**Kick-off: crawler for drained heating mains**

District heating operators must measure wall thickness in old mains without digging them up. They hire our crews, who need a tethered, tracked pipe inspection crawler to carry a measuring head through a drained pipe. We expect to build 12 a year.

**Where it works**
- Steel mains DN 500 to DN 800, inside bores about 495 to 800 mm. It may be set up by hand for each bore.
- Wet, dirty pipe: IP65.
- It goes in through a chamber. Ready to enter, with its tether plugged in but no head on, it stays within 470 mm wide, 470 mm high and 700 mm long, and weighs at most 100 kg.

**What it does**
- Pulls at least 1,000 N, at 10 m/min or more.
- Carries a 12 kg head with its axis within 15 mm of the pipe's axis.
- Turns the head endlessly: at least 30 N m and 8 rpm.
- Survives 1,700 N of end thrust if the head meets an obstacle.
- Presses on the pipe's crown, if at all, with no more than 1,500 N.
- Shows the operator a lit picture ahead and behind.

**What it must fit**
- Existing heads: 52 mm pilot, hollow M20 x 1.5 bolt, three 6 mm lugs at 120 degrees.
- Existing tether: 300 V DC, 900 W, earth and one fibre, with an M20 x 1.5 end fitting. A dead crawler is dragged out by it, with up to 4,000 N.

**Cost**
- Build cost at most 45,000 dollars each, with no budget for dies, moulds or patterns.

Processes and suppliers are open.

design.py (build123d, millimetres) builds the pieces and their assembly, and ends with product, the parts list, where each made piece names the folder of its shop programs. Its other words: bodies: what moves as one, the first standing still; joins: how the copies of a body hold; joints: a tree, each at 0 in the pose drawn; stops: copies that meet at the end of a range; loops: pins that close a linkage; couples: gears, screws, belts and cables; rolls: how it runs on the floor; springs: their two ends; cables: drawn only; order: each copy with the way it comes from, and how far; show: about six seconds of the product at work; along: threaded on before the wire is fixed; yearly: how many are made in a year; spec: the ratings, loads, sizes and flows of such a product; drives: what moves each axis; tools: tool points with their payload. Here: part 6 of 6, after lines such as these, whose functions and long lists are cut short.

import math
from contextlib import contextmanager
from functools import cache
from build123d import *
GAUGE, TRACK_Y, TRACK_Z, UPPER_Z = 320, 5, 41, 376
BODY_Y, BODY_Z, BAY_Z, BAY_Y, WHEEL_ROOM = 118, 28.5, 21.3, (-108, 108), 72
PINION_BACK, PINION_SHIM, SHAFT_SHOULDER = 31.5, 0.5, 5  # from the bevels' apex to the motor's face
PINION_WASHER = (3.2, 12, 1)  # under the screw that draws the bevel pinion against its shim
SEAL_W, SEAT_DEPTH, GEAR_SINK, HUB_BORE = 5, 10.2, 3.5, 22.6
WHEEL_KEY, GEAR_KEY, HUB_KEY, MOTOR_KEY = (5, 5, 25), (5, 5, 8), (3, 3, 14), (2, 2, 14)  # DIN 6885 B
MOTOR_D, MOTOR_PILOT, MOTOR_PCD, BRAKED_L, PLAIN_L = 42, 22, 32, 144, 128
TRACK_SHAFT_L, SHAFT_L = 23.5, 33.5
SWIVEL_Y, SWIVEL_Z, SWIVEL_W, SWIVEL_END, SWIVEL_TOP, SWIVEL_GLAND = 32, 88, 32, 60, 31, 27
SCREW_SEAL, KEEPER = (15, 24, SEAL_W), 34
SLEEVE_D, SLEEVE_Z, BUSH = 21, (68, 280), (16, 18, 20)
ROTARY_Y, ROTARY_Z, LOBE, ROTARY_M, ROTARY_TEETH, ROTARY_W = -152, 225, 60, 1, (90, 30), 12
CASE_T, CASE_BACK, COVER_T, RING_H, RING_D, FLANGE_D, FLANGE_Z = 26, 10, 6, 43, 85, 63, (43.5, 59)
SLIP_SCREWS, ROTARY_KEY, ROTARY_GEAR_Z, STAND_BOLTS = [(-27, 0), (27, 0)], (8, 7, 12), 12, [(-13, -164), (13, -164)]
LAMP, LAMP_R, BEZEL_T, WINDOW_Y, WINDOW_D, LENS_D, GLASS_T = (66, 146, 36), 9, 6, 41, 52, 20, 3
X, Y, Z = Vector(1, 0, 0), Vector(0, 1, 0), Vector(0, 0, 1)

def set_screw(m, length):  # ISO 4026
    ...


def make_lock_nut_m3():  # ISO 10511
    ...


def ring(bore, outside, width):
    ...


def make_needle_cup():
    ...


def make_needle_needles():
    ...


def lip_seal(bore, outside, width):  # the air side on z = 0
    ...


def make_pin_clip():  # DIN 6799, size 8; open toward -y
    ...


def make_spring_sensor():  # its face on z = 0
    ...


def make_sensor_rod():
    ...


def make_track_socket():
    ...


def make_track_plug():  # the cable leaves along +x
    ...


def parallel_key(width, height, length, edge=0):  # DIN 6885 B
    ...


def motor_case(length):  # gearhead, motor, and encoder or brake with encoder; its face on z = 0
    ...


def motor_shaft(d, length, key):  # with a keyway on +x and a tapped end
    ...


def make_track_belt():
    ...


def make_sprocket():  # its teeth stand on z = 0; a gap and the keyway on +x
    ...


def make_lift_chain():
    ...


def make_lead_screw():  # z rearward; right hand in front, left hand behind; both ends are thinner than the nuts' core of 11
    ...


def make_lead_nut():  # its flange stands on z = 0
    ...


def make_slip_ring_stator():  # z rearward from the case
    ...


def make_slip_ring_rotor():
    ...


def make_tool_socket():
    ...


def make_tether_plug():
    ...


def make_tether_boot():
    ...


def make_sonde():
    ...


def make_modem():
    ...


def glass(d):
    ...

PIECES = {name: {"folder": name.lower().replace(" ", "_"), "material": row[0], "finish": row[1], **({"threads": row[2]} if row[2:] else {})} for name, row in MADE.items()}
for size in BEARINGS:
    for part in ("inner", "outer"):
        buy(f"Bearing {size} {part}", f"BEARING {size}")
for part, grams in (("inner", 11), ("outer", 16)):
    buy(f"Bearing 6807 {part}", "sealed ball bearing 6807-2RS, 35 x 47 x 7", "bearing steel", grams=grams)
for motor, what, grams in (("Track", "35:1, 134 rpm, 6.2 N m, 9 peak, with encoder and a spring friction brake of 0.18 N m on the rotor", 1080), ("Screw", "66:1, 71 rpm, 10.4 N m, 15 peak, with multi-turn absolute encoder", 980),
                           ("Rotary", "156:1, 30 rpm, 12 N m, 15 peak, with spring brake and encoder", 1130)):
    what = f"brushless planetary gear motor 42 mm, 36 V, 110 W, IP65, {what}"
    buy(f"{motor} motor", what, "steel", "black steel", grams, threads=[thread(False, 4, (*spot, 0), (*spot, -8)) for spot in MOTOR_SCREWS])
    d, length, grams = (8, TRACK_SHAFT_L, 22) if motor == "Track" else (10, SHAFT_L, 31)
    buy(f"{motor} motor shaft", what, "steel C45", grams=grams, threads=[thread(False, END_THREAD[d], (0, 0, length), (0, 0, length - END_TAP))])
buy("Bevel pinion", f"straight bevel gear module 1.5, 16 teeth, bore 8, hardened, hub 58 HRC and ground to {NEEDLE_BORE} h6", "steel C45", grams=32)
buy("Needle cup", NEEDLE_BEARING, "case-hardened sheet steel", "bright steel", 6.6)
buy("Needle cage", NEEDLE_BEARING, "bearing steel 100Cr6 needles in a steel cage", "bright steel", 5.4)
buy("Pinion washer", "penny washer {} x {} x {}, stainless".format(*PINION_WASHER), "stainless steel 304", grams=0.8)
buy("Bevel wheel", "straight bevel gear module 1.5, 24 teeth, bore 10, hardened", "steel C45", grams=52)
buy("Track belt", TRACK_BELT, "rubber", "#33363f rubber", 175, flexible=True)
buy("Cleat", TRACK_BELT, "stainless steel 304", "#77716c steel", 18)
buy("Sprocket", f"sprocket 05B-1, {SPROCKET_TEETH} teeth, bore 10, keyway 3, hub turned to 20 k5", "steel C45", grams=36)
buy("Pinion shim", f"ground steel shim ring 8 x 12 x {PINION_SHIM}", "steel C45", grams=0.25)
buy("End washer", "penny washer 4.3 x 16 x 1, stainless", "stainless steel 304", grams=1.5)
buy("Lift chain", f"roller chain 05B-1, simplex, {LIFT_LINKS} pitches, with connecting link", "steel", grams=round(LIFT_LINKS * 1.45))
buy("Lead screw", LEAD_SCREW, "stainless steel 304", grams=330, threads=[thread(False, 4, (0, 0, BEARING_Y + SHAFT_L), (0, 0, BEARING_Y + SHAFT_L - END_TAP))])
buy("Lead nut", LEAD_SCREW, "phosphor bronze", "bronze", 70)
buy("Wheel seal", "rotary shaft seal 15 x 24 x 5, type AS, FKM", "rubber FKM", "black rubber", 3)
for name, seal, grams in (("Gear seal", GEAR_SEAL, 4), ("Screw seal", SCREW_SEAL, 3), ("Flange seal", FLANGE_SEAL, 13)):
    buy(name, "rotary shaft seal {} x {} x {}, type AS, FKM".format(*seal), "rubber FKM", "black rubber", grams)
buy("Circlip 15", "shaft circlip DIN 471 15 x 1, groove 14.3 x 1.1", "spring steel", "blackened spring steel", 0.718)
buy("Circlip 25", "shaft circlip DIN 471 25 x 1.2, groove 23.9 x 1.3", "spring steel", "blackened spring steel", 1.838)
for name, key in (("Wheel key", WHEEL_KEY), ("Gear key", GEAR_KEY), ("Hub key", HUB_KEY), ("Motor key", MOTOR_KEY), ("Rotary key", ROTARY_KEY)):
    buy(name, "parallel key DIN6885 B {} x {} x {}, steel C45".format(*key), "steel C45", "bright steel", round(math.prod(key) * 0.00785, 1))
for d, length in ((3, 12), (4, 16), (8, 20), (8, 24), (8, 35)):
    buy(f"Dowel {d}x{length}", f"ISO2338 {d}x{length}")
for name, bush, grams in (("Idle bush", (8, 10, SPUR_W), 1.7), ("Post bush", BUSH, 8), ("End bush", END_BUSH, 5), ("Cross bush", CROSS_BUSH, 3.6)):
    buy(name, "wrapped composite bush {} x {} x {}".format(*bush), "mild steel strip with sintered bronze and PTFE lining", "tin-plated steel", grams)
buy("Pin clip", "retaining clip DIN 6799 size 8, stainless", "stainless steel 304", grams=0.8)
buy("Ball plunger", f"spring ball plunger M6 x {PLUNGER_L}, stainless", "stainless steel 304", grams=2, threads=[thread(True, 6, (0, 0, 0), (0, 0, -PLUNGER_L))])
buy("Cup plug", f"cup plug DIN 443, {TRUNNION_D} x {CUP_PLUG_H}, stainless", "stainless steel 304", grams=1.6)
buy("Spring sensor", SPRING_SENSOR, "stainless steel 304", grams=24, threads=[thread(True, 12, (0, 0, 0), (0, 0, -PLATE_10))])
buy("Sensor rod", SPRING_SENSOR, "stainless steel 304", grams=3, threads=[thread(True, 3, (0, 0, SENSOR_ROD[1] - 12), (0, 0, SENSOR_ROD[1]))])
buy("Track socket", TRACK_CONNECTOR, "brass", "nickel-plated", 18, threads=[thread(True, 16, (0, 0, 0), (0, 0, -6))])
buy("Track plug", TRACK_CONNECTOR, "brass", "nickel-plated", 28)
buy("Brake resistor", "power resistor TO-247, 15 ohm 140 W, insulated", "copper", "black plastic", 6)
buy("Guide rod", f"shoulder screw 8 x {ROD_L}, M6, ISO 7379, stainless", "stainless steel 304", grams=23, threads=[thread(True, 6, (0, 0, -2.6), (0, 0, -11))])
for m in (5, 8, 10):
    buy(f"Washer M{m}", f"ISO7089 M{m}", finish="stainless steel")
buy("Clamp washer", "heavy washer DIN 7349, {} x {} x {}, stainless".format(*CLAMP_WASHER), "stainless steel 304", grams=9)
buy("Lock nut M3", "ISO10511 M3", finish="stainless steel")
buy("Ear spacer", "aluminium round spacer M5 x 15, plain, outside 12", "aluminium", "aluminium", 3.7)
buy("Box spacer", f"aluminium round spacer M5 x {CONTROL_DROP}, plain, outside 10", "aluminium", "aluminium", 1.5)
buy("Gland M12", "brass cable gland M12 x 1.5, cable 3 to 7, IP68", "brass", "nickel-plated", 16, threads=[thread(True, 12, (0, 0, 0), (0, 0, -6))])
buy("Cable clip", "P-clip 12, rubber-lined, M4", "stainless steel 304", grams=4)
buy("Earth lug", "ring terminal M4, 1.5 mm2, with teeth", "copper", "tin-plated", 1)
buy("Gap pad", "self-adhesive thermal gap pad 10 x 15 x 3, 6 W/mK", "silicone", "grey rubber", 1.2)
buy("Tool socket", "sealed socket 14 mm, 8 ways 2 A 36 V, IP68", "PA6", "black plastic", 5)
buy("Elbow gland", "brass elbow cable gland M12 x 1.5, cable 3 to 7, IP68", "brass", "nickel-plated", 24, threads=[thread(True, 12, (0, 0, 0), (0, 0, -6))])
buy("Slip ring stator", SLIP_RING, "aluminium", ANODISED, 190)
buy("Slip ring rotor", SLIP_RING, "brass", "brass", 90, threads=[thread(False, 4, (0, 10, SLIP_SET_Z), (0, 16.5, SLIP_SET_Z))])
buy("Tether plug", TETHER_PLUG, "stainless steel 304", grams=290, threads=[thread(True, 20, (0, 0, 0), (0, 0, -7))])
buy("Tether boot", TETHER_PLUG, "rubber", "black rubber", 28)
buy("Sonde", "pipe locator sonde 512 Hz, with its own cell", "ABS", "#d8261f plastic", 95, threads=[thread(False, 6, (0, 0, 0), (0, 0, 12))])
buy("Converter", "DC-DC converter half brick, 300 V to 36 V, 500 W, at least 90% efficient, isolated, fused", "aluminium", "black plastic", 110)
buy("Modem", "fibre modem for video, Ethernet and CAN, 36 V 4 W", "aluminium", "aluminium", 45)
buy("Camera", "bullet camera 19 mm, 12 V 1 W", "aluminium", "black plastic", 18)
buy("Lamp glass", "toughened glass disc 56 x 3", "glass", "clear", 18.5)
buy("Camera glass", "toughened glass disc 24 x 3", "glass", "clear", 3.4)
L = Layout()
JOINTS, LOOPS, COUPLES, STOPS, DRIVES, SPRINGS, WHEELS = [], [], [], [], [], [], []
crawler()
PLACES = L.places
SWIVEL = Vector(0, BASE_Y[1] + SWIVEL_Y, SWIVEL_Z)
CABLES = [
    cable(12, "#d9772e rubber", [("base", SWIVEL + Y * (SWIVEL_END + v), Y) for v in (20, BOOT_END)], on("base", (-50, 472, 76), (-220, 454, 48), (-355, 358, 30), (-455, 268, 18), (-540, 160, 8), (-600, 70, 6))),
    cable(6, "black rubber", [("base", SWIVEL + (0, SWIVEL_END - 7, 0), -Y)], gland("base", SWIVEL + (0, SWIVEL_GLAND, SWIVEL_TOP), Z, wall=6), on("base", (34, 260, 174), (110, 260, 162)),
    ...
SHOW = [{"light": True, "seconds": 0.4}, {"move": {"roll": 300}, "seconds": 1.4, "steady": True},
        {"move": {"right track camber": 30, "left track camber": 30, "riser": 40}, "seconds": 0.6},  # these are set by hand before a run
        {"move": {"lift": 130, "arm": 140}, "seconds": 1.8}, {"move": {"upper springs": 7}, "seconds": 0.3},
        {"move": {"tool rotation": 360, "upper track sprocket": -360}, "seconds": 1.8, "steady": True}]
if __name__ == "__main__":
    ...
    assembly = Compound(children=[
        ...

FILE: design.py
        *[place * glass(WINDOW_D + 4) for place in PLACES["Lamp glass"]],  # Lamp glass
        *[place * make_lead_nut() for place in PLACES["Lead nut"]],  # Lead nut
        *[place * make_lead_screw() for place in PLACES["Lead screw"]],  # Lead screw
        *[place * make_lift_chain() for place in PLACES["Lift chain"]],  # Lift chain
        *[place * make_lock_nut_m3() for place in PLACES["Lock nut M3"]],  # Lock nut M3
        *[place * make_modem() for place in PLACES["Modem"]],  # Modem
        *[place * parallel_key(*MOTOR_KEY) for place in PLACES["Motor key"]],  # Motor key
        *[place * make_needle_needles() for place in PLACES["Needle cage"]],  # Needle cage
        *[place * make_needle_cup() for place in PLACES["Needle cup"]],  # Needle cup
        *[place * make_pin_clip() for place in PLACES["Pin clip"]],  # Pin clip
        *[place * ring(8.02, 12, PINION_SHIM) for place in PLACES["Pinion shim"]],  # Pinion shim
        *[place * ring(*PINION_WASHER) for place in PLACES["Pinion washer"]],  # Pinion washer
        *[place * ring(*BUSH) for place in PLACES["Post bush"]],  # Post bush
        *[place * parallel_key(*ROTARY_KEY) for place in PLACES["Rotary key"]],  # Rotary key
        *[place * motor_case(BRAKED_L) for place in PLACES["Rotary motor"]],  # Rotary motor
        *[place * motor_shaft(10, SHAFT_L, HUB_KEY) for place in PLACES["Rotary motor shaft"]],  # Rotary motor shaft
        *[place * motor_case(PLAIN_L) for place in PLACES["Screw motor"]],  # Screw motor
        *[place * motor_shaft(10, SHAFT_L, HUB_KEY) for place in PLACES["Screw motor shaft"]],  # Screw motor shaft
        *[place * lip_seal(*SCREW_SEAL) for place in PLACES["Screw seal"]],  # Screw seal
        *[place * make_sensor_rod() for place in PLACES["Sensor rod"]],  # Sensor rod
        *[place * set_screw(4, 6) for place in PLACES["Set screw M4x6"]],  # Set screw M4x6
        *[place * ring(10.02, 13, 14) for place in PLACES["Shaft spacer 14"]],  # Shaft spacer 14
        *[place * ring(10.02, 13, 32) for place in PLACES["Shaft spacer 32"]],  # Shaft spacer 32
        *[place * ring(10.02, 13, 6) for place in PLACES["Shaft spacer 6"]],  # Shaft spacer 6
        *[place * ring(10.02, 13, 7) for place in PLACES["Shaft spacer 7"]],  # Shaft spacer 7
        *[place * make_slip_ring_rotor() for place in PLACES["Slip ring rotor"]],  # Slip ring rotor
        *[place * make_slip_ring_stator() for place in PLACES["Slip ring stator"]],  # Slip ring stator
        *[place * make_sonde() for place in PLACES["Sonde"]],  # Sonde
        *[place * make_spring_sensor() for place in PLACES["Spring sensor"]],  # Spring sensor
        *[place * make_sprocket() for place in PLACES["Sprocket"]],  # Sprocket
        *[place * make_tether_boot() for place in PLACES["Tether boot"]],  # Tether boot
        *[place * make_tether_plug() for place in PLACES["Tether plug"]],  # Tether plug
        *[place * make_tool_socket() for place in PLACES["Tool socket"]],  # Tool socket
        *[place * make_track_belt() for place in PLACES["Track belt"]],  # Track belt
        *[place * motor_case(BRAKED_L) for place in PLACES["Track motor"]],  # Track motor
        *[place * motor_shaft(8, TRACK_SHAFT_L, MOTOR_KEY) for place in PLACES["Track motor shaft"]],  # Track motor shaft
        *[place * make_track_plug() for place in PLACES["Track plug"]],  # Track plug
        *[place * make_track_socket() for place in PLACES["Track socket"]],  # Track socket
        *[place * ring(10.5, 20, 2) for place in PLACES["Washer M10"]],  # Washer M10
        *[place * ring(5.3, 10, 1) for place in PLACES["Washer M5"]],  # Washer M5
        *[place * ring(8.4, 16, 1.6) for place in PLACES["Washer M8"]],  # Washer M8
        *[place * parallel_key(*WHEEL_KEY) for place in PLACES["Wheel key"]],  # Wheel key
        *[place * lip_seal(15, 24, SEAL_W) for place in PLACES["Wheel seal"]],  # Wheel seal
    ])

product = {
    "name": "Three-track pipe inspection crawler",
    "yearly": 12,
    "pieces": {name: PIECES[name] for name in PLACES},
    "bodies": L.bodies, "joins": L.joins, "joints": JOINTS, "loops": LOOPS, "couples": COUPLES, "stops": STOPS, "springs": SPRINGS, "drives": DRIVES, "cables": CABLES,
    "rolls": {"along": [0, -1, 0], "wheels": WHEELS},
    "tools": [{"on": "Flange shaft-1", "at": [0, ROTARY_Y - FLANGE_Z[1], ROTARY_Z], "payload_kg": 12}],
    "order": L.steps,
    "show": SHOW,
    "spec": {"grams": 80000, "size": [410, 618, 417], "volts": 300, "watts": 900, "ip": 65,
             "loads": [{"on": "Swivel-1", "newtons": 4000, "way": [0, 1, 0], "at": list(SWIVEL + SWIVEL_END * Y)},  # the tether drags the crawler out, braced and braked
                       {"on": "Track body-3", "newtons": 1500, "way": [0, 0, -1], "at": [0, 0, UPPER_Z + BODY_Z]},  # the most that the arm braces with
                       {"on": "Flange shaft-1", "newtons": 1700, "way": [0, 1, 0], "at": [0, ROTARY_Y - FLANGE_Z[1], ROTARY_Z]}]},  # the tracks' peak push on the tool
}
